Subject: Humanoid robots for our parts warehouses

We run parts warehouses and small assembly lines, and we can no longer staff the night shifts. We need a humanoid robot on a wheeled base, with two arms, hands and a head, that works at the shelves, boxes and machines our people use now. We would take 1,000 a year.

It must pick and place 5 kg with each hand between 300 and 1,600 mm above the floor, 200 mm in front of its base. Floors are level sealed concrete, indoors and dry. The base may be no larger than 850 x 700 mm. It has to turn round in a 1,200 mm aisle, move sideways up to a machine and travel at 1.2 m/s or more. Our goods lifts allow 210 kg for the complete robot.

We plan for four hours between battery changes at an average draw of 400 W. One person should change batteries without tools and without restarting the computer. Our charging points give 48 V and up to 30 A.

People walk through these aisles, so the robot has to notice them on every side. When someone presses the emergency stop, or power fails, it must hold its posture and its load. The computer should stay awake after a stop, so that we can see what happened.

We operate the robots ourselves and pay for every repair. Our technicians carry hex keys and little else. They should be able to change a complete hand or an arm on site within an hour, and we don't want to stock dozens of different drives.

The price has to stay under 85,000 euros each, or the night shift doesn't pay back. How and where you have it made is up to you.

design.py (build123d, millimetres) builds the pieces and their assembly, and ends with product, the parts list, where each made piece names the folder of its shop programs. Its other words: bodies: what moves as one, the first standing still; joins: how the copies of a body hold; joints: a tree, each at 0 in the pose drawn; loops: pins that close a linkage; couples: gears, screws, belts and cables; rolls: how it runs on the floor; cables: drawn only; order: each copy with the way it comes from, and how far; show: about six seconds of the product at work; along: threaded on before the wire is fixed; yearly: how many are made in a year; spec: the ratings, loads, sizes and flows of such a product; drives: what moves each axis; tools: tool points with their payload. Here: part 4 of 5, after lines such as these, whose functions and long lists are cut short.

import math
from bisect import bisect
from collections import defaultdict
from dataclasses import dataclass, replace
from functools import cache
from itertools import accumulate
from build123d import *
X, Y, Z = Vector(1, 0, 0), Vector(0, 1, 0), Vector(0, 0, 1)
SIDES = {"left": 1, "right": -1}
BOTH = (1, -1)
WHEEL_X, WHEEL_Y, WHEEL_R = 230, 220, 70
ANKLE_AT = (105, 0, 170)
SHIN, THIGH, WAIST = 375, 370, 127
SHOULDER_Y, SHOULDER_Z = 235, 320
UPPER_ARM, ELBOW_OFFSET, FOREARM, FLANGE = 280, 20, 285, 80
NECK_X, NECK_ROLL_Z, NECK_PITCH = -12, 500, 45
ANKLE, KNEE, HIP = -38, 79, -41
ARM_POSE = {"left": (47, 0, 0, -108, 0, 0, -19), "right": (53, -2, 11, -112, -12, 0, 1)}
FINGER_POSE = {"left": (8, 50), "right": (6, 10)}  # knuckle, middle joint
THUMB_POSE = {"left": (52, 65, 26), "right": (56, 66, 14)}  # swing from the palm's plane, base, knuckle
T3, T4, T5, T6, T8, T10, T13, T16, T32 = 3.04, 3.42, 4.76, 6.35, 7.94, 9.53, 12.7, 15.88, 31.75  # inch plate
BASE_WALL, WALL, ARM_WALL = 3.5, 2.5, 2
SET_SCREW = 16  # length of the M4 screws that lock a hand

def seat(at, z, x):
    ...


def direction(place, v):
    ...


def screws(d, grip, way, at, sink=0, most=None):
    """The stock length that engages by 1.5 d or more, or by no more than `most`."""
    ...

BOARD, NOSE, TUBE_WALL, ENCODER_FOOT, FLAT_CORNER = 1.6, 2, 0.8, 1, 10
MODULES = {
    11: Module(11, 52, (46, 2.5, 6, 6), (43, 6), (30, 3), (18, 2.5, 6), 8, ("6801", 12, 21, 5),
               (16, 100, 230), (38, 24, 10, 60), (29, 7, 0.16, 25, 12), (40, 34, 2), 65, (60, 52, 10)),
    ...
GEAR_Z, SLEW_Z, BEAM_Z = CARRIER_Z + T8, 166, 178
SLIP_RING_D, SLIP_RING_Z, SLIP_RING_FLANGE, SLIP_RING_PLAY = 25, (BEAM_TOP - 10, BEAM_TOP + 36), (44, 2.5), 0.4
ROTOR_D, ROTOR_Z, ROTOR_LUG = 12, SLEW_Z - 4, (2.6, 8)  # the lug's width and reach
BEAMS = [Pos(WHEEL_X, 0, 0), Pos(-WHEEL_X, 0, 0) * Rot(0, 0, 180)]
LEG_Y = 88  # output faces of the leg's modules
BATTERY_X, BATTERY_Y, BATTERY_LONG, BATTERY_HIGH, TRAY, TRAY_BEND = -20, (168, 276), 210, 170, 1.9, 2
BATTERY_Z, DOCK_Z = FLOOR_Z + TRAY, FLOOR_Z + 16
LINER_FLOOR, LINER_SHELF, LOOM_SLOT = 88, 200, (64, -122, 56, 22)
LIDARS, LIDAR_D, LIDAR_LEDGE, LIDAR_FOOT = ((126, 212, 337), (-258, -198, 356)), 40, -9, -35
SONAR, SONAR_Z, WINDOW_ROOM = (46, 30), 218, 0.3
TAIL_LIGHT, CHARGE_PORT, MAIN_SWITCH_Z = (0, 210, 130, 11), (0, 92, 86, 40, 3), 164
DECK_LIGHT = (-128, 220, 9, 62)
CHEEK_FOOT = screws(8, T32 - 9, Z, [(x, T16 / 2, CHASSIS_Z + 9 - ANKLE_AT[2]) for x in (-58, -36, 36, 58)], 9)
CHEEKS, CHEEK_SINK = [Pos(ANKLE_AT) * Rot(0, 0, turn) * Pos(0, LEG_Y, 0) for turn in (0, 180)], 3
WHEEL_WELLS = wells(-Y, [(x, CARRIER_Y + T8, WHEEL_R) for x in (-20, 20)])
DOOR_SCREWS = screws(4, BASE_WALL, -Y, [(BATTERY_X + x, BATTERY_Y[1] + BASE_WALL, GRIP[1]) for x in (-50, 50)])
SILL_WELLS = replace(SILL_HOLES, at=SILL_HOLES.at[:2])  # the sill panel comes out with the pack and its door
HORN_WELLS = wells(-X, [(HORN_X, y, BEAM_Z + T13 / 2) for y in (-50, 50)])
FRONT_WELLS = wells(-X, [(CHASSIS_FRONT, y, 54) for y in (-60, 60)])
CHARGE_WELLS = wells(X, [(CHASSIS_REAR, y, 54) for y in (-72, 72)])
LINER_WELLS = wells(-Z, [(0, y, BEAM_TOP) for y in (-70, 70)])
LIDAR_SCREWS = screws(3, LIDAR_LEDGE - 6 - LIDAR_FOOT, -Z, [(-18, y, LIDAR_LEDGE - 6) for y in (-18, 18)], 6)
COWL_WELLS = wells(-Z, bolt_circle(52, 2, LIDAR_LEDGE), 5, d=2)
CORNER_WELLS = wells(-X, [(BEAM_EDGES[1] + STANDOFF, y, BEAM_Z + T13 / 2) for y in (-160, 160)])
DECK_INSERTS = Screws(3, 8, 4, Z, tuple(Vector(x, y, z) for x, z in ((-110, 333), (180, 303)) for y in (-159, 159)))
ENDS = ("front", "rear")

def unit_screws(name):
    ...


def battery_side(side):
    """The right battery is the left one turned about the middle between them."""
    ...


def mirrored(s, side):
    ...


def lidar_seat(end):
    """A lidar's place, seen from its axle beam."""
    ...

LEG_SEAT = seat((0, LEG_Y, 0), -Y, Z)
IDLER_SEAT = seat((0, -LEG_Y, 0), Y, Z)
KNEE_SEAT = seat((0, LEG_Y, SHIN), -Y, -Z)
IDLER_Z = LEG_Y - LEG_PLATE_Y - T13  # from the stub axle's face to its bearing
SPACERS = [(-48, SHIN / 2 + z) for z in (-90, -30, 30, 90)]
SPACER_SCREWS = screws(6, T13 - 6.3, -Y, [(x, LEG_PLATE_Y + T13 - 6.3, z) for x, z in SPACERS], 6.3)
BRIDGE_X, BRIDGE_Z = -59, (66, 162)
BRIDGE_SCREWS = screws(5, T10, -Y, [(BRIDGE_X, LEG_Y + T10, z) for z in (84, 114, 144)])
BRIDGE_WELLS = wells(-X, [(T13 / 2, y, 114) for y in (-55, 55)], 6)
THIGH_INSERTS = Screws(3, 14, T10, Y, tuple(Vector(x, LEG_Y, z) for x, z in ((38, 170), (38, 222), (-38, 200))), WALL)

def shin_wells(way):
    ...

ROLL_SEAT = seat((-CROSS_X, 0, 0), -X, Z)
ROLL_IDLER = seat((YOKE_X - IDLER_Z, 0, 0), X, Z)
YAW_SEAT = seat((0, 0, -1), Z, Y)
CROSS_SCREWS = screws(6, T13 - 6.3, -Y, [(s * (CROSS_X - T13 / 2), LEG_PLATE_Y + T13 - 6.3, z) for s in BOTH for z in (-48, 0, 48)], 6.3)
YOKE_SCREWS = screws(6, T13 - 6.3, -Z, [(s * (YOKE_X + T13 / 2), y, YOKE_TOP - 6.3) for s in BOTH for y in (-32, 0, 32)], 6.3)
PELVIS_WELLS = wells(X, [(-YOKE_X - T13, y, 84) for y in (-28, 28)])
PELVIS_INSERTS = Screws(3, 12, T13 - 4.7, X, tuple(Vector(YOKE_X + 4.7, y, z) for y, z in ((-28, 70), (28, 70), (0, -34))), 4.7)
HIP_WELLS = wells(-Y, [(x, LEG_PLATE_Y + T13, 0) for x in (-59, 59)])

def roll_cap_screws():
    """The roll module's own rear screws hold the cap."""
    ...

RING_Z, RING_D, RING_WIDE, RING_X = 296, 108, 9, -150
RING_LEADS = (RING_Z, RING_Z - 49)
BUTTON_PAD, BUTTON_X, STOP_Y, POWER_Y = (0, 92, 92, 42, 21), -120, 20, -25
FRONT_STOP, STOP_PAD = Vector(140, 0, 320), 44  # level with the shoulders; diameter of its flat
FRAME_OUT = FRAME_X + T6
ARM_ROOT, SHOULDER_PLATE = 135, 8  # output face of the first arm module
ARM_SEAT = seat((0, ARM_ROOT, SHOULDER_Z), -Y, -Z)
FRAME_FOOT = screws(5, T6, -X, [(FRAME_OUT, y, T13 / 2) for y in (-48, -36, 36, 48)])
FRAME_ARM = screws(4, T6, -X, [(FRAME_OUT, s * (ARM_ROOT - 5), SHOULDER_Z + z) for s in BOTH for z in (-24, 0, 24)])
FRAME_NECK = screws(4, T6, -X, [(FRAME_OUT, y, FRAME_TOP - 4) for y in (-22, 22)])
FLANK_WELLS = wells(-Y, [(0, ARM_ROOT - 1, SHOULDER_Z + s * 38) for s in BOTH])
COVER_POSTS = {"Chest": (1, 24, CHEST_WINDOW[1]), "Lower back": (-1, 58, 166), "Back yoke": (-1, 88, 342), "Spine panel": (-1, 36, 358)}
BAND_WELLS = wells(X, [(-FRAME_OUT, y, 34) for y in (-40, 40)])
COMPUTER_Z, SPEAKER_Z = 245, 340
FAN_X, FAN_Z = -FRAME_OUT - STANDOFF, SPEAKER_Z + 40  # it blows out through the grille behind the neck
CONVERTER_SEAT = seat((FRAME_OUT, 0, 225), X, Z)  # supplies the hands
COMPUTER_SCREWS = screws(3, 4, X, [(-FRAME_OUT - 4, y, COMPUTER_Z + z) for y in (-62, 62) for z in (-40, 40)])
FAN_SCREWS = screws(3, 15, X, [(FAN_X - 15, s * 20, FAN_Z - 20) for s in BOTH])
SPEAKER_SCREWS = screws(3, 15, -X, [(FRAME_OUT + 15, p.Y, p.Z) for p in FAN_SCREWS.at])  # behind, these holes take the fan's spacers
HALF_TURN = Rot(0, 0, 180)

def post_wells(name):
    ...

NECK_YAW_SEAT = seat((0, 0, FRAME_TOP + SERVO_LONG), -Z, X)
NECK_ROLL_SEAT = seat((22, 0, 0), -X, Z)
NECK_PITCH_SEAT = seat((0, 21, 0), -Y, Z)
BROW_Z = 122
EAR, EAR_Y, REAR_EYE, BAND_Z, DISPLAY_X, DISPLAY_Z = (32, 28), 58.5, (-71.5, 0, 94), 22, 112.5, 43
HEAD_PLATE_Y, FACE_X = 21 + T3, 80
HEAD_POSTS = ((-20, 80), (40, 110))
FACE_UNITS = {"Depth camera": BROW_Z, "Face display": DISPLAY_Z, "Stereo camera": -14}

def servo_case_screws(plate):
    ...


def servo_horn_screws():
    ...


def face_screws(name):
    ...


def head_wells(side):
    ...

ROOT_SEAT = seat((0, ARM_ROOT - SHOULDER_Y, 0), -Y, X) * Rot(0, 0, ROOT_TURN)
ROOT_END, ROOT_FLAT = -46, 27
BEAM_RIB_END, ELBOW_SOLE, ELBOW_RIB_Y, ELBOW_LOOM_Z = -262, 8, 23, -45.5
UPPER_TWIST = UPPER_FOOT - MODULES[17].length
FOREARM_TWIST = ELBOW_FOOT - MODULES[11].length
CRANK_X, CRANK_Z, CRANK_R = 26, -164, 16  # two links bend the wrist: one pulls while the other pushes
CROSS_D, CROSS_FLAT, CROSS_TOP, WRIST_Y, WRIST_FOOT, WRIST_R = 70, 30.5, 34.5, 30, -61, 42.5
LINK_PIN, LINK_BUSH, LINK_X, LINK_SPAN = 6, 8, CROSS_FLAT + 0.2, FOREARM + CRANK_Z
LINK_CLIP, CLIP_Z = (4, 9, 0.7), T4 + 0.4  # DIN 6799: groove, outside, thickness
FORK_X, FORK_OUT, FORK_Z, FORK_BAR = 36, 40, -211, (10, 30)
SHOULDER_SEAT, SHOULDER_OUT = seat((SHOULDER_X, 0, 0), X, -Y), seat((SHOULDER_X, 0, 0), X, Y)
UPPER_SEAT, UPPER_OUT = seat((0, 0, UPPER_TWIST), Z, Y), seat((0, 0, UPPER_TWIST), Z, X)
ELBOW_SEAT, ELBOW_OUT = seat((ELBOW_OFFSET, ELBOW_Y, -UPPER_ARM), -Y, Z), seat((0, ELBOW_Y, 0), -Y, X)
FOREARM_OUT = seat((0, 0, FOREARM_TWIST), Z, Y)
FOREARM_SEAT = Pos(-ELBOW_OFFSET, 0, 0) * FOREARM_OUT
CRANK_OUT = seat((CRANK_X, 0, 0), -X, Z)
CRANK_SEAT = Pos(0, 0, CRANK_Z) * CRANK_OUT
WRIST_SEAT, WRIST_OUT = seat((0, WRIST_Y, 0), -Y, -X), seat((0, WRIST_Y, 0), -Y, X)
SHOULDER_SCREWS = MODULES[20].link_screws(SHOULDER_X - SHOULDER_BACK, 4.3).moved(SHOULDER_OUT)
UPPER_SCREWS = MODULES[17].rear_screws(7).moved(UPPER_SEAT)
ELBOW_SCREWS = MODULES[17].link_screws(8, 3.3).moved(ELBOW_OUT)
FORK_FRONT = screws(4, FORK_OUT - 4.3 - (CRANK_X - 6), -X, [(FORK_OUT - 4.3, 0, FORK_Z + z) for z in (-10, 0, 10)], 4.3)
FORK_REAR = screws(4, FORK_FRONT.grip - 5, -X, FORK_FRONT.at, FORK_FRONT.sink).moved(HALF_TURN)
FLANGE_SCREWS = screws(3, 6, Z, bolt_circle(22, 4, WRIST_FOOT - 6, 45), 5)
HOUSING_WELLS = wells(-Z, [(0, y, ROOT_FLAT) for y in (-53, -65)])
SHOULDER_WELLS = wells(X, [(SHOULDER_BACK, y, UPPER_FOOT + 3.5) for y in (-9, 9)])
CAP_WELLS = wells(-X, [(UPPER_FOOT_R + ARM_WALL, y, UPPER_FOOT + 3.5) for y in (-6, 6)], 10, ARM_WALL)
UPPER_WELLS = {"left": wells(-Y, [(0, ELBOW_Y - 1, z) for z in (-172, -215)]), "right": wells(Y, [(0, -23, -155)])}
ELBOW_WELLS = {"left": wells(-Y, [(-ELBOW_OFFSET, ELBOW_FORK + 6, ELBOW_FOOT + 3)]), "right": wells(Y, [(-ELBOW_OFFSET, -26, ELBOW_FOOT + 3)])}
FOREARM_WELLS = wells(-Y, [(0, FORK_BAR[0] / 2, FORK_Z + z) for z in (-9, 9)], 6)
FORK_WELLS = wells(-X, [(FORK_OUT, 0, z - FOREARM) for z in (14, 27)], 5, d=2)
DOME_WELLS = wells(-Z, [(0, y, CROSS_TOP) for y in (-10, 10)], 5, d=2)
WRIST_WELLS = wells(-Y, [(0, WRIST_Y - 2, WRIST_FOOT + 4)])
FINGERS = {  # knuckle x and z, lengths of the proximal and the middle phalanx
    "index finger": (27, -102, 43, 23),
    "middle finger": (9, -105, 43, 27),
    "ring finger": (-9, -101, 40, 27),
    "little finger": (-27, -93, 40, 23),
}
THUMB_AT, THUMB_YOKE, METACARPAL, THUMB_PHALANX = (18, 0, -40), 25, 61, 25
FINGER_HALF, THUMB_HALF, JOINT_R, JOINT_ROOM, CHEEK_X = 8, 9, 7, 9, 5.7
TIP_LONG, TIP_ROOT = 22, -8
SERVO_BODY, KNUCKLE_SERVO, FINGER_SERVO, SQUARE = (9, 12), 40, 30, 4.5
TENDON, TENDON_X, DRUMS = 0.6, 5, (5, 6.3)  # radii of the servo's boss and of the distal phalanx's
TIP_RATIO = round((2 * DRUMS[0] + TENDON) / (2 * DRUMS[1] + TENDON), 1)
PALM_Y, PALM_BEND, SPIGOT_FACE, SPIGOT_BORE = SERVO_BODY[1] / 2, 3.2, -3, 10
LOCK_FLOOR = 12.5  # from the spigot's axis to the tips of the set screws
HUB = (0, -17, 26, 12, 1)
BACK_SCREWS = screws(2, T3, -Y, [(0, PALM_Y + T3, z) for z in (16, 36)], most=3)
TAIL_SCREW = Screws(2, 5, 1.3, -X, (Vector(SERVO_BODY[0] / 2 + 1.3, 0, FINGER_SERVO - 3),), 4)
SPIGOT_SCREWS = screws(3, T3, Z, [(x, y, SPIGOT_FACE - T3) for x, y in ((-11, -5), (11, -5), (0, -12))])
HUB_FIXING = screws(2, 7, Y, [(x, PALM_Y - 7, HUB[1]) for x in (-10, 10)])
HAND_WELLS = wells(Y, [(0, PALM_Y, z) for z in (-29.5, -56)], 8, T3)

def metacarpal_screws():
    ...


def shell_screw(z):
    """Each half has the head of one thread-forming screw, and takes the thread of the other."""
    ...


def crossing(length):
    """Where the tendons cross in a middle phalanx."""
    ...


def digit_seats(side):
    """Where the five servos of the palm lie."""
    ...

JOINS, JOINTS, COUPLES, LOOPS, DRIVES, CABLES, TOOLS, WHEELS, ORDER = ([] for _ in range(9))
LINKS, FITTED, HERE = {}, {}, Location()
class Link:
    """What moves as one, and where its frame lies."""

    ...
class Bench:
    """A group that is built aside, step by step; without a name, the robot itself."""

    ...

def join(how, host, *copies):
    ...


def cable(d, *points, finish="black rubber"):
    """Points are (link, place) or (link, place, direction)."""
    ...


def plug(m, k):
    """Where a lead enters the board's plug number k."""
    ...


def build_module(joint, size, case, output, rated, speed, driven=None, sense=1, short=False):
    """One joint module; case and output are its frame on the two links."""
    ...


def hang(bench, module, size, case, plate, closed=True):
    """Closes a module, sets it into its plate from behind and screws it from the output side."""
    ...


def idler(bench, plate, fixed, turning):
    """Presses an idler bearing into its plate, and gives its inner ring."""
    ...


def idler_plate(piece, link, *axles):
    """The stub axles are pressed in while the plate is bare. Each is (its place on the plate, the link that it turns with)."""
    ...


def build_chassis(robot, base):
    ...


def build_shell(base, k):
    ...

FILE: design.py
def build_base_covers(robot, base):
    def lidar(k):
        place = base * BEAMS[k] * lidar_seat(ENDS[k])
        robot.put("Lidar", place, Z)
        robot.screw(place, LIDAR_SCREWS)

    lidar(0)
    robot.fit(build_shell(base, 0), base, X, 400)
    robot.screw(base, FRONT_WELLS, HORN_WELLS.moved(BEAMS[0]))

    bench = Bench("deck")
    deck = bench.put("Deck", base)
    bench.inserts(base, DECK_INSERTS, deck)
    for side in SIDES:
        bench.put(f"Deck light {side}", base, Z, glue=deck)
    bench.put("Well liner", base, -Z)
    bench.screw(base, DECK_INSERTS)
    robot.fit(bench, base, Z, 300)
    robot.screw(base, *(LINER_WELLS.moved(b) for b in BEAMS))

    robot.fit(build_shell(base, 1), base, -X, 400)
    robot.screw(base * BEAMS[1], HORN_WELLS, CORNER_WELLS)
    lidar(1)
    robot.put("Lidar cowl", base, Z)
    robot.screw(base * Pos(LIDARS[1]), COWL_WELLS)
    bench = Bench("charge panel")
    bench.put("Charging port", base, -X, glue=bench.put("Charge panel", base))
    robot.fit(bench, base, -X)
    robot.screw(base, CHARGE_WELLS)

    for k, (side, s) in enumerate(SIDES.items(), 1):
        pack = Bench(f"{side} battery")
        pack.put("Battery", base * battery_side(side), clamp=f"Battery dock-{k}")
        for piece, fixed in (("Battery door", DOOR_SCREWS), ("Sill panel", SILL_WELLS)):
            pack.put(f"{piece} {side}", base, Y * s)
            pack.screw(base, mirrored(fixed, side))
        robot.fit(pack, base, Y * s)
        for end in ENDS:
            carrier = LINKS[f"{end} {side} carrier"] * Pos(0, 0, -SLEW_Z)
            cover = robot.put("Wheel cover", carrier, Y)
            robot.screw(carrier, WHEEL_WELLS)
            robot.put("Reflector", carrier, Y, glue=cover)


def stub_screws(plate, sink=0):
    s = MODULES[32].link_screws(plate, sink)
    return screws(s.d, s.grip, s.way, s.at, sink, most=IDLER_Z - 0.8)


def build_hip(thigh, cross, pelvis, torso):
    """The hip cross in the pelvis yoke, with the hip, roll and yaw modules."""
    bench, m, top = Bench("hip"), MODULES[25], thigh * Pos(0, 0, THIGH)
    bench.put("Pelvis rear plate", pelvis)
    hang(bench, build_module("waist roll", 25, pelvis * ROLL_SEAT, cross * ROLL_SEAT, 130, 60, sense=-1), 25, pelvis * ROLL_SEAT, T13, False)
    bench.put("Hip rear plate", cross, X)
    bench.screw(cross * ROLL_SEAT, m.link_screws(T13, 6.3))
    left = Bench("hip drive")
    left.put("Hip drive plate", cross)
    hang(left, build_module("hip", 32, cross * LEG_SEAT, top * LEG_SEAT, 350, 60, sense=-1), 32, cross * LEG_SEAT, T13)
    bench.fit(left, cross, Y)
    trunnion = bench.put("Roll trunnion", cross * ROLL_IDLER, Z, press=bench.put("Hip front plate", cross, X))
    bench.fit(idler_plate("Hip idler plate", cross, (cross, top)), cross, -Y)
    bench.screw(cross, *(mirrored(CROSS_SCREWS, side) for side in SIDES))
    for turn in (HERE, HALF_TURN):
        bench.put("Hip cover", cross * turn, Y)
        bench.screw(cross * turn, HIP_WELLS)

    front, cover = Bench("pelvis front"), Bench("pelvis front cover")
    join("press", trunnion, idler(front, front.put("Pelvis front plate", pelvis), pelvis * ROLL_IDLER, cross * ROLL_IDLER))
    waist = Bench("waist")
    waist.put("Waist plate", torso)
    output = pelvis * Pos(0, 0, WAIST) * YAW_SEAT
    hang(waist, build_module("waist yaw", 25, torso * YAW_SEAT, output, 130, 90, sense=-1), 25, torso * YAW_SEAT, T13)
    waist.put("Pelvis top plate", pelvis, -Z)
    waist.screw(output, m.link_screws(T13, 6.3))
    cover.inserts(pelvis, PELVIS_INSERTS, cover.put("Pelvis front cover", pelvis))
    front.fit(cover, pelvis, X)
    front.screw(pelvis, PELVIS_INSERTS)
    bench.fit(front, pelvis, X)
    bench.fit(waist, pelvis, Z)
    bench.screw(pelvis, YOKE_SCREWS)
    bench.put("Pelvis rear cover", pelvis, -X, 250)
    bench.screw(pelvis, PELVIS_WELLS)
    bench.put("Roll cap", pelvis, -X)
    bench.screw(pelvis, roll_cap_screws())
    return bench


def build_bridge(link):
    bench = Bench("thigh bridge")
    bench.put("Thigh bridge", link)
    for turn in (HERE, HALF_TURN):
        bench.put("Bridge cover", link * turn, X)
        bench.screw(link * turn, BRIDGE_WELLS)
    return bench


def build_leg(robot, base):
    m, foot = MODULES[32], base * Pos(ANKLE_AT)
    shin = foot.hinge("ankle", "shin", Y, ANKLE, (-62, 0))
    thigh = (shin * Pos(0, 0, SHIN)).hinge("knee", "thigh", Y, KNEE, (0, 152))
    cross = (thigh * Pos(0, 0, THIGH)).hinge("hip", "hip cross", Y, HIP, (-110, 90))
    pelvis = cross.hinge("waist roll", "pelvis", X, 0, (-25, 25))
    torso = (pelvis * Pos(0, 0, WAIST)).hinge("waist yaw", "torso", Z, 0, (-174, 174))

    bench = Bench("shin")
    bench.put("Shin drive plate", shin)
    hang(bench, build_module("ankle", 32, shin * LEG_SEAT, foot * LEG_SEAT, 350, 40, sense=-1), 32, shin * LEG_SEAT, T13)
    hang(bench, build_module("knee", 32, shin * KNEE_SEAT, thigh * LEG_SEAT, 350, 60), 32, shin * KNEE_SEAT, T13)
    for x, z in SPACERS:
        bench.put("Shin spacer", shin * seat((x, 0, z), Y, X), -Z)
    bench.screw(shin, SPACER_SCREWS)
    bench.fit(idler_plate("Shin idler plate", shin, (shin, foot), (shin * Pos(0, 0, SHIN), thigh)), shin, -Y)
    bench.screw(shin, mirrored(SPACER_SCREWS, "right"))
    for piece, way in (("Shin front cover", 1), ("Shin rear cover", -1)):
        bench.put(piece, shin, X * way)
        bench.screw(shin, shin_wells(way))
    for cheek, s in zip(CHEEKS, BOTH):
        bench.put("Ankle cheek", base * cheek, Y)
        bench.screw(foot, m.link_screws(T16, CHEEK_SINK).moved(LEG_SEAT) if s > 0 else stub_screws(T16, CHEEK_SINK).moved(IDLER_SEAT))
    robot.fit(bench, base, Z, 350)
    robot.screw(base, *(CHEEK_FOOT.moved(cheek) for cheek in CHEEKS))

    for side, s in SIDES.items():
        robot.put("Thigh liner", thigh * Pos(0, 0 if s > 0 else WALL - 2 * LEG_Y, 0), Y * s)
        robot.put("Thigh plate", thigh * Pos(0, 0 if s > 0 else -T10 - 2 * LEG_Y, 0), Y * s)
        fixed = m.link_screws(T10).moved(LEG_SEAT) if s > 0 else stub_screws(T10).moved(IDLER_SEAT)
        robot.screw(thigh, fixed)
        if s > 0:
            robot.fit(build_bridge(thigh * Pos(BRIDGE_X, 0, 0)), thigh, -Y)
            robot.fit(build_hip(thigh, cross, pelvis, torso), thigh, -Y, 300)
        robot.screw(thigh, fixed.moved(Pos(0, 0, THIGH)), mirrored(BRIDGE_SCREWS, side))
    for side, s in SIDES.items():
        cover = Bench(f"{side} thigh cover")
        cover.inserts(thigh, mirrored(THIGH_INSERTS, side), cover.put(f"Thigh cover {side}", thigh))
        cover.put("Hip cap", thigh * Rot(0, 0, 90 - 90 * s), Y, glue=f"Thigh cover {side}-1")
        robot.fit(cover, thigh, Y * s)
        robot.screw(thigh, mirrored(THIGH_INSERTS, side), beside=X * 180)
    return torso


def build_torso(robot, torso, shoulders):
    frame = Bench("torso frame")
    frame.put("Torso plate", torso)
    for side, s in SIDES.items():
        half, bench = torso * Rot(0, 0, 90 - 90 * s), Bench(f"{side} shoulder plate")
        bench.put("Shoulder plate", half)
        hang(bench, build_module(f"{side} arm 1", 20, half * ARM_SEAT, shoulders[side] * ROOT_SEAT, 65, 150, short=True), 20, half * ARM_SEAT, SHOULDER_PLATE)
        frame.fit(bench, torso, -X)
    frame.screw(torso, FRAME_ARM)
    neck, head = build_neck(torso)
    frame.fit(neck, torso, -X)
    frame.screw(torso, FRAME_NECK)
    frame.put("Torso plate", torso * HALF_TURN, X)
    frame.screw(torso * HALF_TURN, FRAME_ARM, FRAME_NECK)
    robot.fit(frame, torso, Z)
    robot.screw(torso, FRAME_FOOT, FRAME_FOOT.moved(HALF_TURN))
    for p in FAN_SCREWS.at:
        robot.put("Standoff", torso * seat((-FRAME_OUT, p.Y, p.Z), -X, Z), Z)
    for piece, fixed in (("Computer", COMPUTER_SCREWS), ("Fan", FAN_SCREWS), ("Speaker", SPEAKER_SCREWS)):
        robot.put(piece, torso, -fixed.way)
        robot.screw(torso, fixed)
    robot.put("Converter", torso * CONVERTER_SEAT, Z)
    robot.screw(torso * CONVERTER_SEAT, unit_screws("Converter"))
    for way, y, z in COVER_POSTS.values():
        for s in BOTH:
            robot.put("Standoff", torso * seat((way * FRAME_OUT, s * y, z), X * way, Z), Z)

    for side, s in SIDES.items():
        flank = robot.put(f"Flank {side}", torso, Y * s)
        robot.screw(torso, mirrored(FLANK_WELLS, side))
        robot.put(f"Flank light {side}", torso, Y * s, glue=flank)
    robot.put("Waist band", torso, -X)
    robot.screw(torso, BAND_WELLS)
    for piece, (way, _, _) in COVER_POSTS.items():
        robot.put(piece, torso, X * way, 200)
        robot.screw(torso, post_wells(piece))
    robot.put("Chest grille", torso, X, glue="Chest-1")
    robot.put("Port flap", torso, -X, press="Lower back-1")
    for piece in ("Back light", "Terminal socket"):
        robot.put(piece, torso * seat((RING_X, 0, RING_Z), -X, Z), Z, glue="Spine panel-1")
    for piece, y in (("Stop button", STOP_Y), ("Power button", POWER_Y)):
        robot.put(piece, torso * seat((BUTTON_X, y, BUTTON_PAD[1]), -X, Z), Z, clamp="Lower back-1")
    robot.put("Stop button", torso * seat(FRONT_STOP, X, Z), Z, clamp="Chest-1")
    robot.put("Collar", torso, Z, 250, glue="Chest-1")
    build_head(robot, head)


def build_neck(torso):
    root = torso * Pos(NECK_X, 0, 0)
    rise = Pos(NECK_YAW_SEAT.position)
    yaw = (root * rise).hinge("neck yaw", "lower neck", Z, 0, (-90, 90)) * rise.inverse()
    roll = (yaw * Pos(0, 0, NECK_ROLL_Z)).hinge("neck roll", "upper neck", X, 0, (-20, 20))
    head = (roll * Pos(0, 0, NECK_PITCH)).hinge("neck pitch", "head", Y, 0, (-30, 30))
    bench = Bench("neck")
    bench.put("Neck plate", torso)
    for joint, fixed, moving, place, plate, bracket in (
        ("neck yaw", root, yaw, NECK_YAW_SEAT, 8, "Neck yaw bracket"),
        ("neck roll", yaw * Pos(0, 0, NECK_ROLL_Z), roll, NECK_ROLL_SEAT, T3, "Neck roll bracket"),
        ("neck pitch", roll * Pos(0, 0, NECK_PITCH), head, NECK_PITCH_SEAT, T3, None),
    ):
        servo = bench.unit([("Neck servo", fixed * place), ("Neck servo horn", moving * place)], -Z)
        bench.screw(fixed * place, servo_case_screws(plate))
        DRIVES.append({"joint": joint, "by": servo, "rated": 3, "peak": 6, "speed": 120})
        if bracket:
            bench.put(bracket, moving, direction(place, -Z))
            bench.screw(moving * place, servo_horn_screws())
    return bench, head


def build_head(robot, head):
    bench = Bench("head frame")
    bench.put("Head frame", head)
    for piece in FACE_UNITS:
        bench.put(piece, head, X)
        bench.screw(head, face_screws(piece))
    robot.fit(bench, head, Z)
    robot.screw(head * NECK_PITCH_SEAT, servo_horn_screws())
    for x, z in HEAD_POSTS:
        robot.put("Head post", head * seat((x, HEAD_PLATE_Y - T3, z), -Y, X), Z)
    for side, s in SIDES.items():
        shell = robot.put(f"Head shell {side}", head, Y * s)
        robot.screw(head, head_wells(side))
        robot.put(f"Temple panel {side}", head, Y * s, glue=shell)
        robot.put("Fisheye camera", head * seat((EAR[0], s * EAR_Y, EAR[1]), Y * s, X), Z, glue=shell)
    robot.put("Fisheye camera", head * seat(REAR_EYE, -X, Z), Z, glue=shell)
    robot.put("Head light", head, -X, glue=shell)
    for piece in ("Visor", "Brow glass"):
        robot.put(piece, head, X, glue=shell)
    robot.put("Display light", head * seat((0, 0, DISPLAY_Z), X, Z), Z, glue="Face display-1")


SERVOS = {"Knuckle servo": (1, 1.5, 80), "Finger servo": (0.5, 0.8, 120)}  # rated and peak N m, degrees a second


def servo(bench, kind, joint, case, output, way=None):
    parts = bench.unit([(kind, case), (f"{kind} output", output)], way, 30)
    DRIVES.append({"joint": joint, "by": parts, **dict(zip(("rated", "peak", "speed"), SERVOS[kind]))})
    return parts[1]


def close_halves(bench, link, z):
    for turn in (HERE, HALF_TURN):
        bench.put("Thread-forming screw", link * turn * seat(shell_screw(z).at[0], X, Z), Z, 14)


def over_joint(before, after, bend):
    """The way of a digit's flat four-core lead over the back of a joint."""
    return [(link, Vector(0, JOINT_R + 0.5, 0).rotate(Axis.X, a)) for link, a in ((before, 8), (after, bend / 2), (after, -8))]


def build_digit_end(name, joint, holder, length, bend, shell, cap):
    """A servo bends the middle phalanx; two tendons, crossed from its boss to the distal phalanx, bend the tip with it."""
    middle = holder.hinge(joint, f"{name} middle", -X, bend, (0, 90))
    end, curl = middle * Pos(0, 0, -length), TIP_RATIO * bend
    distal = end.hinge(f"{name} tip joint", f"{name} tip", -X, curl, (0, TIP_RATIO * 90))
    bench = Bench(name)
    halves = [bench.put(shell, middle)]
    pin = bench.put("Pin 16", end * seat((-8, 0, 0), X, Y), -Z, 20)
    core = bench.put("Distal phalanx", distal, -X, 20)
    bench.put(cap, distal, -Z, 20, glue=core)
    output = servo(bench, "Finger servo", joint, holder, middle, -X)
    halves.append(bench.put(shell, middle * HALF_TURN, X, 20))
    close_halves(bench, middle, crossing(length))
    for half in halves:
        join("press", half, pin, output)
    COUPLES.append({"follows": f"{name} tip joint", "drive": joint, "ratio": TIP_RATIO, "cable": True})

    near, far = (r + TENDON / 2 for r in DRUMS)
    leaves = math.degrees(math.acos((near + far) / length))
    boss, drum = Link(holder.name, middle.frame), Link(distal.name, end.frame)
    for s in BOTH:
        at = lambda r, a: Vector(s * TENDON_X, 0, -r).rotate(Axis.X, s * a)
        wraps = (leaves + 60, leaves + 30, leaves)
        way = [(boss, at(near, a)) for a in wraps] + [(middle, at(-crossing(length), 0))] + [(drum, at(-far, a)) for a in wraps[::-1]]
        cable(TENDON, (holder, at(near, 180 - 45 * s)), *way, (distal, at(far, 0)), finish="steel")
    cable(0.6, (distal, (0, 5.5, TIP_ROOT)), *over_joint(end, distal, curl)[::-1], (middle, (0, 0, crossing(length)), Z), (middle, (0, 4.6, -6)), *over_joint(holder, middle, bend)[::-1], (holder, (0, PALM_Y, 6)))
    return bench


def build_finger(name, root, lengths, bends):
    first, second = lengths
    proximal = root.hinge(f"{name} knuckle", f"{name} proximal", -X, bends[0], (0, 90))
    holder = proximal * Pos(0, 0, -first)
    bench = build_digit_end(name, f"{name} middle joint", holder, second, bends[1], f"Middle phalanx {second}", "Fingertip")
    halves = [bench.put(f"Proximal phalanx {first}", proximal, X, 20)]
    bench.screw(holder, TAIL_SCREW)
    output = servo(bench, "Knuckle servo", f"{name} knuckle", root, proximal, -X)
    halves.append(bench.put(f"Proximal phalanx {first}", proximal * HALF_TURN, X, 20))
    bench.screw(holder * HALF_TURN, TAIL_SCREW)
    for half in halves:
        join("press", half, output)
    cable(0.8, (root, (0, PALM_Y, 6)), *over_joint(root, proximal, bends[0]), (proximal, (0, 5, -6)), (holder, (0, 3, FINGER_SERVO)))
    return bench


def build_thumb(side, root):
    """It swings across the palm to oppose the fingers, and bends at its base and its knuckle."""
    name, (swing, base, bend) = f"{side} thumb", THUMB_POSE[side]
    yoke = root.hinge(f"{name} swing", f"{name} yoke", -X, swing, (35, 95))
    fork = yoke * seat((0, 0, -THUMB_YOKE), Z, -Y * SIDES[side])
    metacarpal = fork.hinge(f"{name} base", f"{name} metacarpal", -X, base, (10, 85))
    saddle = Bench(f"{name} saddle")
    halves = [saddle.put("Thumb yoke", yoke)]
    output = servo(saddle, "Knuckle servo", f"{name} swing", root, yoke, -X)
    servo(saddle, "Finger servo", f"{name} base", metacarpal * Rot(180, 0, 0), fork, direction((metacarpal.frame * Rot(180, 0, 0)).inverse() * yoke.frame, -X))
    halves.append(saddle.put("Thumb yoke", yoke * HALF_TURN, X, 50))
    close_halves(saddle, yoke, -THUMB_YOKE / 2 - 0.5)
    for half in halves:
        join("press", half, output)
    bench = build_digit_end(name, f"{name} knuckle", metacarpal * Pos(0, 0, -METACARPAL), THUMB_PHALANX, bend, "Thumb phalanx", "Thumb tip")
    bench.put("Thumb metacarpal", metacarpal, X, 20)
    bench.fit(saddle, metacarpal, -X, 30)
    bench.screw(metacarpal, *metacarpal_screws())
    bench.put("Thumb metacarpal", metacarpal * HALF_TURN, X, 20)
    bench.screw(metacarpal * HALF_TURN, *metacarpal_screws())
    between = [(yoke, (0, 4.6, -6)), (yoke, (0, 0, -9), -Z), (yoke, (0, 0, 8 - THUMB_YOKE), -Z), (fork, (0, 4.6, 6))]
    cable(0.8, (root, (0, PALM_Y, 5)), *over_joint(root, yoke, swing), *between, *over_joint(fork, metacarpal, base), (metacarpal, (0, PALM_Y, -6)))
    cable(0.8, (metacarpal, (0, 3, -FINGER_SERVO)), (metacarpal, (0, 3, FINGER_SERVO - METACARPAL)))
    return bench

def build_hand(side, hand):
    bench, s, seats = Bench(f"{side} hand"), SIDES[side], digit_seats(side)
    turn = Rot(0, 0, 90 - 90 * s)
    bench.put(f"Palm frame {side}", hand)
    bench.put("Hand spigot", hand * turn, Z)
    bench.screw(hand * turn, SPIGOT_SCREWS)
    bench.put("Hand controller", hand * turn, -Y)
    bench.screw(hand * turn, HUB_FIXING)
    for finger, (_, _, *lengths) in FINGERS.items():
        bench.fit(build_finger(f"{side} {finger}", hand * seats[finger], lengths, FINGER_POSE[side]), hand, -Y * s, 60)
        bench.screw(hand * seats[finger], BACK_SCREWS)
    bench.put(f"Palm {side}", hand, -Y * s, 40)
    bench.fit(build_thumb(side, hand * seats["thumb"]), hand, X, 80)
    bench.screw(hand * seats["thumb"], BACK_SCREWS)
    cover = Bench(f"{side} hand cover")
    cover.inserts(hand, mirrored(HAND_WELLS, side), cover.put(f"Hand cover {side}", hand))
    bench.fit(cover, hand, Y * s, 40)
    bench.screw(hand, mirrored(HAND_WELLS, side))

    plugs = [(hand * seats[name], Vector(0, -PALM_Y, KNUCKLE_SERVO - 6)) for name in ("thumb", *reversed(FINGERS))]
    cable(1.2, (hand, (-10, s, HUB[1] - HUB[3] / 2), -Z), (hand, (-13, -7 * s, -34)), plugs[0])
    for (a, p), (b, q) in zip(plugs, plugs[1:]):  # one bus runs from servo to servo
        cable(1.2, (a, p), (a, p + Vector(0, -1, -3)), (b, q + Vector(0, -1, 3)), (b, q))
    return bench


ARM_AXES = (  # body, axis, limits, rated N m, degrees a second
    ("shoulder", Y, (-176, 176), 65, 150),
    ("upper arm", X, (-28, 208), 65, 150),  # 118 to each side of the arm stretched out sideways
    ("lower upper arm", Z, (-176, 176), 30, 180),
    ("elbow", Y, (-143, 58), 30, 180),
    ("forearm", Z, (-176, 176), 10, 200),
    ("wrist cross", X, (-58, 58), 10, 200),
    ("hand", Y, (-88, 88), 10, 200),
)


def arm_links(side, torso):
    """The seven links; roll and twist count outward on both sides."""
    s, link, links = SIDES[side], torso, []
    steps = ((0, s * SHOULDER_Y, SHOULDER_Z), (0, 0, 0), (0, 0, 0), (ELBOW_OFFSET, 0, -UPPER_ARM), (-ELBOW_OFFSET, 0, 0), (0, 0, -FOREARM), (0, 0, 0))
    bearings = {1: Pos(0, s * (ARM_ROOT - SHOULDER_Y), 0), 3: Pos(0, 0, UPPER_TWIST), 5: Pos(0, 0, FOREARM_TWIST)}
    for k, ((body, axis, limits, _, _), step, angle) in enumerate(zip(ARM_AXES, steps, ARM_POSE[side]), 1):
        along = bearings.get(k, HERE)
        link = (link * Pos(step) * along).hinge(f"{side} arm {k}", f"{side} {body}", axis if axis is Y else axis * s, angle, limits) * along.inverse()
        links.append(link)
    return [links[0] * Rot(90 - 90 * s, 0, 0), *links[1:]]


def build_wrist(bench, side, forearm, cross, hand):
    """The sixth drive in the forearm, its two links, and the cross that carries the seventh."""
    small, axis, bend = MODULES[11], X * SIDES[side], ARM_POSE[side][5]
    crank = (forearm * Pos(0, 0, CRANK_Z)).hinge(f"{side} arm 6 crank", f"{side} wrist crank", axis, bend)
    drive = build_module(f"{side} arm 6 crank", 11, forearm * CRANK_SEAT, crank * CRANK_OUT, *ARM_AXES[5][3:], driven=f"{side} arm 6", short=True)
    hang(bench, drive, 11, forearm * CRANK_SEAT, 5)

    def press_pins(group, body, host):
        return [group.put("Link pin", body * seat((CROSS_FLAT, s * CRANK_R, 0), X, Z), Z, 12, press=host) for s in BOTH]

    lever = Bench(f"{side} pinned crank")
    pins = {crank: press_pins(lever, crank, lever.put("Wrist crank", crank))}
    bench.fit(lever, crank, X)
    bench.screw(crank * CRANK_OUT, small.link_screws(CROSS_FLAT - CRANK_X, 3.1))

    gimbal = Bench(f"{side} wrist cross")
    barrel = gimbal.put("Wrist cross", cross)
    trunnions = [gimbal.put("Wrist trunnion", cross * seat((0, 0, 0), X * s, Z), Z, press=barrel) for s in BOTH]
    pins[cross] = press_pins(gimbal, cross, barrel)
    hang(gimbal, build_module(f"{side} arm 7", 11, cross * WRIST_SEAT, hand * WRIST_OUT, *ARM_AXES[6][3:], short=True), 11, cross * WRIST_SEAT, 5)
    for turn in (HERE, Rot(0, 180, 0)):
        gimbal.put("Wrist dome", cross * turn, Z)
        gimbal.screw(cross * turn, DOME_WELLS)
    gimbal.put("Wrist yoke", hand, Y)
    gimbal.screw(hand * WRIST_OUT, small.link_screws(5, 3.2))
    flange = gimbal.put("Tool flange", hand, -Z)
    gimbal.screw(hand, FLANGE_SCREWS)

    def cheek(where, k):
        turn, group = (HERE, HALF_TURN)[k], Bench(f"{side} fork cheek {k + 1}")
        place, plate = turn * seat((FORK_X, 0, 0), X, Z), group.put("Fork cheek", forearm * turn)
        outer, inner = group.unit([("Wrist outer ring", forearm * Pos(0, 0, -FOREARM) * place), ("Wrist inner ring", cross * place)], -Z)
        join("press", plate, outer)
        join("press", trunnions[k], inner)
        where.fit(group, forearm * turn, X)

    cheek(gimbal, 1)
    gimbal.put("Fork bar", forearm, Z)
    gimbal.screw(forearm, FORK_REAR)
    bench.fit(gimbal, forearm, -Z)
    for k, s in enumerate(BOTH, 1):
        link, group = (crank * Pos(0, s * CRANK_R, 0)).hinge(f"{side} arm 6 link {k}", f"{side} wrist link {k}", axis, -bend), Bench(f"{side} wrist link {k}")
        LOOPS.append({"between": [link.name, cross.name], "at": cross.at(LINK_X + T4 / 2, s * CRANK_R, 0), "axis": cross.way(X)})
        eyes = group.put("Wrist link", link)
        for z in (0, -LINK_SPAN):
            group.put("Link bush", link * seat((LINK_X, 0, z), X, Z), Z, 10, press=eyes)
        bench.fit(group, forearm, X)
        for body in pins:
            bench.put("Link clip", body * seat((CROSS_FLAT + CLIP_Z, s * CRANK_R, 0), X, -Y), -Y, 8, snap=pins[body][k - 1])
    cheek(bench, 0)
    bench.screw(forearm, FORK_FRONT)
    for piece, part, fixed in (("Forearm cover", forearm, FOREARM_WELLS), ("Fork cap", forearm, FORK_WELLS), ("Wrist cover", hand, WRIST_WELLS)):
        for turn in (HERE, HALF_TURN):
            bench.put(piece, part * turn, -fixed.way)
            bench.screw(part * turn, fixed)
    return flange


def build_arm(robot, side, links):
    shoulder, upper, lower, elbow, forearm, cross, hand = links
    large, middle, small = MODULES[20], MODULES[17], MODULES[11]

    def module(k, size, case, output, short=False):
        return build_module(f"{side} arm {k}", size, case, output, *ARM_AXES[k - 1][3:], short=short)

    robot.put("Shoulder bracket", shoulder, Y)
    robot.screw(shoulder * ROOT_SEAT, large.link_screws(ROOT_END + SHOULDER_Y - ARM_ROOT))
    hang(robot, module(2, 20, shoulder * SHOULDER_SEAT, upper * SHOULDER_OUT, short=True), 20, shoulder * SHOULDER_SEAT, 8)
    for turn in (HERE, Rot(0, 180, 0)):
        robot.put("Shoulder housing", shoulder * turn, Z, 60)
        robot.screw(shoulder * turn, HOUSING_WELLS)

    bench = module(3, 17, upper * UPPER_SEAT, lower * UPPER_OUT)
    bench.screw(upper * UPPER_SEAT, middle.front_screws())
    bench.put("Upper arm bracket", upper, Z)
    bench.screw(upper, UPPER_SCREWS)
    bench.put("Upper arm beam", lower, -Z)
    bench.screw(lower * UPPER_OUT, middle.link_screws(18))
    hang(bench, module(4, 17, lower * ELBOW_SEAT, elbow * ELBOW_OUT, short=True), 17, lower * ELBOW_SEAT, 7)
    for half, s in SIDES.items():
        bench.put(f"Upper arm cover {half}", lower, Y * s)
        bench.screw(lower, UPPER_WELLS[half])

    wrist = module(5, 11, elbow * FOREARM_SEAT, forearm * FOREARM_OUT)
    wrist.screw(elbow * FOREARM_SEAT, small.front_screws())
    wrist.put("Elbow bracket", elbow, Z)
    wrist.screw(elbow * FOREARM_SEAT, small.rear_screws(ELBOW_SOLE))
    wrist.put("Forearm frame", forearm, -Z)
    wrist.screw(forearm * FOREARM_OUT, small.link_screws(6))
    flange = build_wrist(wrist, side, forearm, cross, hand)

    bench.fit(wrist, elbow, Y)
    bench.screw(elbow, ELBOW_SCREWS)
    for half, s in SIDES.items():
        bench.put(f"Elbow cover {half}", elbow, Y * s)
        bench.screw(elbow, ELBOW_WELLS[half])
    robot.fit(bench, upper, -X)
    robot.screw(upper, SHOULDER_SCREWS)
    robot.put("Shoulder rear cover", upper, -X)
    robot.screw(upper, SHOULDER_WELLS)
    robot.put("Shoulder front cover", upper, X, 60)
    robot.put("Shoulder cap", upper, X, 100)
    robot.screw(upper, CAP_WELLS)

    robot.fit(build_hand(side, hand * Pos(0, 0, -FLANGE)), hand, -Z, 40)
    for s in BOTH:
        robot.put("Set screw", hand * seat((s * (LOCK_FLOOR + SET_SCREW), 0, 4 - FLANGE), X * s, Z), Z, 20)
    TOOLS.append({"on": flange, "at": hand.at(0, 0, -FLANGE - 70), "payload_kg": 5})


def build_robot():
    robot, base = Bench(), Link("base", HERE)
    build_chassis(robot, base)
    build_base_covers(robot, base)
    torso = build_leg(robot, base)
    arms = {side: arm_links(side, torso) for side in SIDES}
    build_torso(robot, torso, {side: links[0] for side, links in arms.items()})
    for side, links in arms.items():
        build_arm(robot, side, links)
    lay_cables()


# ======== Cables
LANES = {"power": (7, 0), "signal": (5, 6.2), "stop": (3, -5.2)}  # diameter and place of the three that run up the leg


def along(body, *points):
    """Points (x, y, z) of a body, each with the cable's direction behind it where that matters."""
    return [(LINKS[body], p[:3], *p[3:]) for p in points]


def twin(*points, apart=Y):
    """A red and a black core, side by side."""
    for s, colour in zip(BOTH, ("red", "black")):
        cable(1.1, *((link, Vector(p) + apart * (0.56 * s), *way) for link, p, *way in points), finish=f"{colour} plastic")


def socket(joint, s=1):
    """The incoming plug of a module's board, or with s = -1 the outgoing one."""
    m, case, _ = FITTED[joint]
    return case, plug(m, 0 if s > 0 else 1)


def through(joint):
    """From a module's outgoing plug through its hollow shaft."""
    m, case, output = FITTED[joint]
    out = plug(m, 1)
    rim = Vector(out.X, out.Y).normalized() * (m.tube / 2) + Z * (m.board_z + BOARD + 3)
    return (case, out), (case, rim), (case, (0, 0, m.board_z - 3), -Z), (output, (0, 0, 0), -Z)


def lay_supply():
    """Gives the places where the three leg cables start."""
    for s in BOTH:
        cable(8, *along("base", (BATTERY_X, s * 144, DOCK_Z, -Y * s), (-48, s * 100, 88), (-95, s * 86, 90, -X)), finish="orange rubber")
        cable(3, *along("base", (-286, s * 30, 140, Z), (-266, s * 36, 152), (-246, s * 42, 130, -Z)))  # contactor coil
        cable(8, *along("base", (-165, s * 55, 120, Z), (-195, s * 55, 150), (-224, s * 55, 130, -Z)), finish="orange rubber")  # to the contactors, and back
    cable(7, *along("base", (-330, 20, 98, X + Z), (-316, 20, 135), (-280, 16, 163), (-200, 14, 152), (-165, 14, 120, -Z)))  # charging
    cable(8, *along("base", (-228, 26, 130, Z), (-228, 0, 146), (-228, -26, 130, -Z)), finish="orange rubber")
    cable(5, *along("base", (-112, 30, 120, Z), (-88, 30, 134), (-66, 30, 100, -Z)))
    cable(5, *along("base", (-66, -10, 100, Z), (-110, -10, 150), (-240, -10, 164), (-286, -10, 140, -Z)))
    cable(3, *along("base", (-357.5, 0, MAIN_SWITCH_Z, X), (-280, 3, 171), (-180, 3, 160), (-140, 3, 120, -Z)))
    supply, bus = [(-156, -76, 120, Z), (-134, -76, 141, X)], [(-276, -75, 110, -Y), (-232, -90, 122), (-170, -86, 134)]
    for y, d, start in ((-76, 6, supply), (-82, 3, bus)):  # to the wheel drivers
        run = [(-96, y, 126), (-20, y, 80), (30, y, 76, X), (180, y, 76, X), (204, y - 6, 96)]
        cable(d, *along("base", *start, *run, (218, -70, 36 - y, Y)))
        cable(d, *along("base", (218, y + 40, 150, Z), (237, y + 40, 168), (256, y + 40, 150, -Z)))
    return {
        "power": [(-165, -100, 100, -Y), (-140, -122, 100, X), (-70, -122, 100), (-20, -122, 100)],
        "signal": [(-280, -56, 140, Z), (-230, -64, 166), (-180, -80, 164), (-126, -117, 130), (-70, -128, 100), (-20, -128, 100)],
        "stop": [(-280, -46, 140, Z), (-230, -54, 166), (-176, -66, 160), (-122, -102, 130), (-70, -117, 100), (-20, -117, 100)],
    }


def lay_base(side):
    s = SIDES[side]

    def base(*points):
        return along("base", *((x, s * y, z, *(Vector(w.X, s * w.Y, w.Z) for w in way)) for x, y, z, *way in points))

    # Each hub motor's lead turns with its carrier and ends at the slip ring's rotor; a fixed lead runs on from the case.
    for end in ENDS:
        cable(4, *along(f"{end} {side} carrier", (0, 23, -74, Z), (0, 23, -34, Z), (0, 19, -25), (0, 10, -23, -Y), (0, 0, -12, Z), (0, 0, ROTOR_Z - SLEW_Z, Z)))
    top = SLIP_RING_Z[1]
    front = base((WHEEL_X, WHEEL_Y, top, Z), (241, 206, top + 20), (254, 190, top, -Z))
    rear = base((-WHEEL_X, WHEEL_Y, top, Z), (-223, 203, top + 20), (-216, 186, top, -Z))
    cable(4, *front, *base((262, 180, 204), (274, 160, 188), (274, 130, 184), (276, 100, 160), (264, 70, 135, -Y)))
    cable(4, *base((185, 200, 255, -Y), (205, 172, 234), (255, 160, 212), (282, 156, 188), (282, 128, 183), (284, 100, 150), (264, 70, 120, -Y)))
    for y, lead in ((62, rear + base((-204, 174, 206), (-184, 156, 188))), (70, base((-185, 200, 255, -Y), (-178, 172, 228), (-174, 156, 188)))):
        cable(4, *lead, *base((y - 226, 122, 172), (-96, y + 6, 128), (-20, y, 82), (30, y, 76, X), (170, y - 12, 76, X), (202, y - 12, 80, X)))
    chain = (
        [(-296, 62, 140, Z), (-338, 108, 172), (-362, 128, 200, Z)],  # rear sonar
        [(-358, 152, SONAR_Z, X), (-310, 210, 220), (-240, 256, 220), (-222, 280, SONAR_Z, Y)],  # rear side sonar
        [(-204, 284, SONAR_Z, -Y), (-170, 262, 250), (-134, 232, 305), (DECK_LIGHT[0], DECK_LIGHT[1], 337, Z)],
        [(DECK_LIGHT[0], 205, 340, -Z), (-80, 225, 275), (100, 255, 255), (146, 262, 226), (157, 283, SONAR_Z, Y)],  # front side sonar
        [(175, 279, SONAR_Z, -Y), (228, 254, 222), (290, 184, 222), (327, 130, SONAR_Z, X)],  # front sonar
    )
    for run in chain:
        cable(3, *base(*run))


def leg_way(u):
    """The stretches before the ankle, knee, hip and waist yaw modules, in the lane u."""
    x, y = ANKLE_AT[0] + u, LOOM_SLOT[1] - u
    bend = [(u, -66, 0), (u - 1, -92, -2), (u + 5, -103, 14), (u + 20, -103, 36), (u + 10, -103, 75), (u, -98, 125)]
    return (
        along("base", (18, y, 77), (40, y, 77, X), (66, y, 87), (x, -126, 135, Z), (x, -102, ANKLE_AT[2], Y)) + along("shin", (u, -64, 0, Y)),
        along("shin", (u - 8, -51.5, 26), (u - 21, -50, 100, Z), (u - 21, -50, SHIN - 100, Z), (u - 8, -51.5, SHIN - 30)),
        along("thigh", *bend, *((x, y, THIGH - z) for x, y, z in bend[::-1])),
        along("hip cross", (u, -51.5, 28), (u, -51, 62)) + along("pelvis", (u, -24, 86), (u, 0, 112, Z)) + along("torso", (u, 0, 0, Z), (u, 0, 98, Z)),
    )


def lay_leg(starts):
    d, u = LANES["power"]
    ankle, knee, hip, waist = leg_way(u)
    cable(d, *along("base", *starts["power"]), *ankle, socket("ankle"))
    cable(d, socket("ankle", -1), *knee, socket("knee"))
    cable(d, socket("knee", -1), *hip, socket("hip"))
    cable(d, socket("hip", -1), *waist, *along("torso", (-4, 14, 126), (-9, 32, 120)), socket("waist yaw"))
    roll = along("hip cross", (-20, -51, 38), (-26, -49, 70)) + along("pelvis", (-60, -6, 70), (-80, 0, 61, -X), (-110, 0, 56, -X), (-170, 0, 55.5, -X), (-181, 0, 44, -Z))
    cable(5, socket("hip", -1), *roll, socket("waist roll"))
    ends = {"signal": [(-10, -10, 140), (-60, -10, 160), (-76, -10, COMPUTER_Z - 60, Z)], "stop": [(-26, 6, 120), (-64, 18, 106), (-84, STOP_Y, BUTTON_PAD[1], -X)]}
    for lane, end in ends.items():
        d, u = LANES[lane]
        cable(d, *along("base", *starts[lane]), *(p for stretch in leg_way(u) for p in stretch), *along("torso", *end))


def lay_torso():
    top, foot = COMPUTER_Z + 60, COMPUTER_Z - 60
    # From the rear stop button round the frame's left side to the front one
    beside = [(-74, 48, 94), (-56, 74, 98), (0, 82, 102), (50, 76, 112), (80, 58, 140), (104, 50, 200), (104, 46, 255), (88, 14, 308)]
    cable(3, *along("torso", (-84, STOP_Y + 6, BUTTON_PAD[1], X), *beside, (FRONT_STOP.X - 36, 0, FRONT_STOP.Z, X)))
    twin(*along("torso", (-80, -24, foot, -Z), (-80, -25, 110), (-96, POWER_Y, BUTTON_PAD[1], -X)))
    twin(*along("torso", (-68, 0, top, Z), (FAN_X - 8, 0, FAN_Z - 25, Z)))
    twin(*along("torso", (-FRAME_OUT, 0, 225, X), (10, 0, 262), (46, 0, 312), (FRAME_OUT, 0, SPEAKER_Z - 20, X)))  # speaker
    cable(4.5, socket("waist yaw", -1), *along("torso", (30, 6, 130), (34, 0, 195), (FRAME_OUT, 0, 216, X)))  # converter
    cable(3, *along("torso", (-76, 16, foot, -Z), (-60, 16, 160), (-24, 22, 130)), socket("waist yaw", -1))  # field bus of the joints
    for z in RING_LEADS:
        twin(*along("torso", (-111, 50, z, -X), (RING_X, 0, z, -X)))
    for s in BOTH:
        twin(*along("torso", (-FRAME_OUT, s * 25, 215, X), (0, s * 66, 200), (47, s * 114.5, 191, Y * s)), apart=Z)  # flank light

    cable(3, *along("torso", (-68, -46, top, Z), (-68, -46, 380), (-45, -42, 408), (NECK_X, -20, 405, Y)))
    cable(3, *along("torso", (NECK_X, 20, 400, Y + Z), (NECK_X, 40, 434)), *along("lower neck", (0, 36, 48), (0, 20, 74, Z - Y)))
    # The lead to the pitch servo leaves on the roll axis, so that rolling only twists it.
    cable(3, *along("lower neck", (-19, 0, 74, -X)), *along("upper neck", (-37, 0, 18, Z), (-37, 0, 28, Z), (-20, 0, NECK_PITCH, X)))
    ends = (
        [(0, -30, 44), (EAR[0], 14 - EAR_Y, EAR[1], -Y)],
        [(30, -24, 40), (74, -28, 20), (88, -22, 8), (88, -12, FACE_UNITS["Stereo camera"] + 8, -Z)],
        [(30, -20, 54), (74, -30, 50), (90, -20, DISPLAY_Z, Y)],
        [(30, -16, 62), (78, -30, 62), (DISPLAY_X - 7, -24, DISPLAY_Z + 12, X)],  # display light
        [(20, -12, 82), (60, -30, 116), (FACE_X, -32, BROW_Z, X)],  # depth camera
        [(-38, 3, 74), (REAR_EYE[0] + 14, *REAR_EYE[1:], -X)],
        [(-42, 6, 28), (-57.4, 6, BAND_Z, -X)],
        [(4, 10, 54), (28, 26, 52), (EAR[0], EAR_Y - 14, EAR[1], Y)],
    )
    for k, end in enumerate(ends):
        y = 2.4 * (k - 4.5 if k < 4 else k - 2.5)
        neck = along("torso", (-82, y + 44, top, Z), (-82, y + 52, 360), (-74, y + 30, 410), (-54, y, 465), (-46, y, 520, Z))
        way = neck + along("head", (-33, y, 18), *end)
        if k in (3, 6):  # the two lights
            twin(*way)
        else:
            cable(2, *way)


def lay_arm(side):
    s = SIDES[side]
    joints = [f"{side} arm {k}" for k in (1, 2, 3, 4, 5, "6 crank", 7)]
    on_arm = lambda body, *points: along(f"{side} {body}", *points)
    at_case = lambda k, *points: [(FITTED[joints[k - 1]][1], p[:3], *p[3:]) for p in points]
    at_output = lambda k, *points: [(FITTED[joints[k - 1]][2], p[:3], *p[3:]) for p in points]
    cable(4.5, socket("waist yaw", -1), *along("torso", (22, 18 + s * 6, 130), (14, s * 34, 220), (0, s * 50, 274, Z), (0, s * 50, 290, Z)), socket(joints[0]))
    cable(3.5, *along("torso", (FRAME_OUT, s * 24, 220, -X), (24, s * 42, 250), (10, s * 42, 280), (6, s * 44, 296)), socket(joints[0]))

    def notch(k):
        """Up through the notch of a short cup, and over the edge of its board."""
        m = FITTED[joints[k - 1]][0]
        return at_case(k, (m.d / 2 + 1, 0, m.brake_z + 3.5), (m.board[0] / 2 + 3, 0, m.board_z - 2.5, Z), (m.board[0] / 2 - 1, 0, m.board_z + BOARD + 2.4, -X))

    root = FITTED[joints[0]][2] * ROOT_SEAT.inverse()
    ways = (
        (4.5, [(root, (-3, -60, 0), Y), (root, (1, -48, 0)), (root, (10, -43.5, 0), X), (root, (27, -43.5, 0), X), *notch(2)]),
        (4.5, on_arm("upper arm", (-46, 0, -2), (-50.6, 0, -14, -Z), (-50.6, 0, -43, -Z), (-44, 0, -53.5, X), (-16, 0, -54, X), (2, 3, -66))),
        (4.5, at_output(3, (0, 0, -20, -Z), (10, -14, -66)) + notch(4)),
        (3.5, on_arm("elbow", (0, 38, -3), (-2, 41.4, -14, -Z), (-14, 41.6, -34), (-20, 36, ELBOW_LOOM_Z, -Y), (-20, 14, -47, -Y), (-20, 3, -56))),
        (3.5, at_output(5, (0, 1, -7), (0, 10, -11.5, Y), (0, 29, -11.5, Y)) + at_case(6, (21, 1.8, 62.3, -X))),
    )
    for k, (d, way) in enumerate(ways):
        cable(d, *through(joints[k]), *way, socket(joints[k + 1]))
    x = -(CROSS_FLAT + FORK_X) / 2
    loop = on_arm("forearm", (x, 10, -80, -Z), (x, 12, -140, -Z)) + on_arm("wrist cross", (x, 9, -8), (x, -2, -12), (x, -15, -5), (x + 2, -24, 0))  # round the rear trunnion
    cable(3.5, socket(joints[5], -1), *at_case(6, (-24, 6.4, 62.5, -X)), *loop, *notch(7)[1:], socket(joints[6]))
    hand = LINKS[f"{side} hand"] * Pos(0, 0, -FLANGE)
    wrist = on_arm("hand", (0, 35.6, -4), (0, 36.5, -12, -Z), (0, 36.4, -40, -Z), (0, 30, -47, -Y), (0, 12, -47.5, -Y), (0, 0, -58, -Z))
    cable(2.5, *through(joints[6]), *wrist, (hand, (0, -2 * s, -4), -Z), (hand, (0, s, HUB[1] + HUB[3] / 2), -Z))


def lay_cables():
    lay_leg(lay_supply())
    cable(3, *along("base", (-296, -20, 140, Z), (-345, -22, 184), (-380, -22, TAIL_LIGHT[1], -X)))
    cable(4, *along("base", (-296, -70, 140, Z), (-296, -118, 184), (-290, -162, 206), (-281, -196, 280)), (LINKS["base"] * Pos(LIDARS[1]), (-22, 0, LIDAR_FOOT), Z))
    cable(4, *along("base", (-296, 70, 140, Z), (-296, 118, 184), (-284, 162, 204), (-200, 166, 285), (50, 196, 290)), (LINKS["base"] * Pos(LIDARS[0]), (-29, 0, LIDAR_FOOT + 7), X))
    lay_torso()
    for side in SIDES:
        lay_base(side)
        lay_arm(side)


# ======== List of pieces
WHITE, DARK, BLACK, AMBER = "#e6e6e8 plastic", "#26272a plastic", "#141416 plastic", "#ffa51e plastic"
AL6061, AL7075, AL5052, STEEL = "aluminium 6061-T6", "aluminium 7075-T6", "aluminium 5052-H32", "mild steel S235"
MADE = (  # material, finish, pieces; sizes and sides share a line
    ("PC-ABS", WHITE, "Deck, Charge panel, Sill panel, Thigh cover, Hip cap, Bridge cover, Pelvis front cover, Pelvis rear cover"),
    ("PC-ABS", WHITE, "Chest, Waist band, Back yoke, Shoulder rear cover, Shoulder front cover, Upper arm cover, Elbow cover, Forearm cover"),
    ("PC-ABS", DARK, "Front shell, Rear shell, Battery door, Lidar cowl, Wheel cover, Shin front cover, Shin rear cover, Hip cover, Roll cap"),
    ("PC-ABS", DARK, "Flank, Lower back, Spine panel, Head shell, Shoulder housing, Shoulder cap, Fork cap, Wrist dome, Wrist cover, Palm"),
    ("PC-ABS", BLACK, "Well liner, Wheel house front, Wheel house rear"),
    ("PC-ABS", "#35373b plastic", "Temple panel, Hand cover"),
    ("ABS", DARK, "Thigh liner, Chest grille"),
    ("PC", "#0b0b0d plastic", "Visor"),
    ("PC", "clear", "Brow glass"),
    ("acrylic", AMBER, "Reflector"),
    ("TPE", "black rubber", "Collar, Port flap"),
    ("PA6-GF30", DARK, "Proximal phalanx, Middle phalanx, Distal phalanx, Thumb yoke, Thumb metacarpal, Thumb phalanx"),
    (STEEL, "black paint", "Chassis plate, Axle beam, Wheel carrier, Lidar bracket"),
    ("free-cutting steel 11SMnPb30", "blackened steel", "Beam post"),
    ("galvanised steel DX51D", "zinc steel", "Battery tray"),
    ("alloy steel 42CrMo4", "blackened steel", "Steering gear, Steering pinion, Motor shaft, Stub axle, Roll trunnion, Wrist trunnion"),
    ("stainless steel 304", "stainless steel", "Cable tube"),
    ("structural steel S355", "blackened steel", "Wrist link"),
    (AL6061, "black anodised aluminium", "Motor housing, Rear cup, Short cup, Ankle cheek, Hip drive plate, Hip idler plate, Hip rear plate, Hip front plate"),
    (AL6061, "black anodised aluminium", "Pelvis rear plate, Pelvis front plate, Pelvis top plate, Fork bar, Hand spigot"),
    (AL6061, "aluminium", "Shin drive plate, Shin idler plate, Shin spacer, Thigh plate, Thigh bridge, Waist plate, Torso plate"),
    (AL6061, "aluminium", "Shoulder plate, Neck plate"),
    (AL7075, "black anodised aluminium", "Shoulder bracket, Upper arm bracket, Elbow bracket, Forearm frame, Fork cheek, Wrist crank, Wrist cross, Wrist yoke"),
    (AL7075, "aluminium", "Output disc, Upper arm beam, Tool flange"),
    (AL5052, "black anodised aluminium", "Neck yaw bracket, Neck roll bracket, Head frame, Palm frame"),
    ("FR4", "green plastic", "Drive board"),
)


def unit(name, grams, finish=BLACK, *patterns, **more):
    threads = [t for s in patterns for t in s.threads()]
    return {"bought": name, "grams": grams, "finish": finish, **({"threads": threads} if threads else {}), **more}
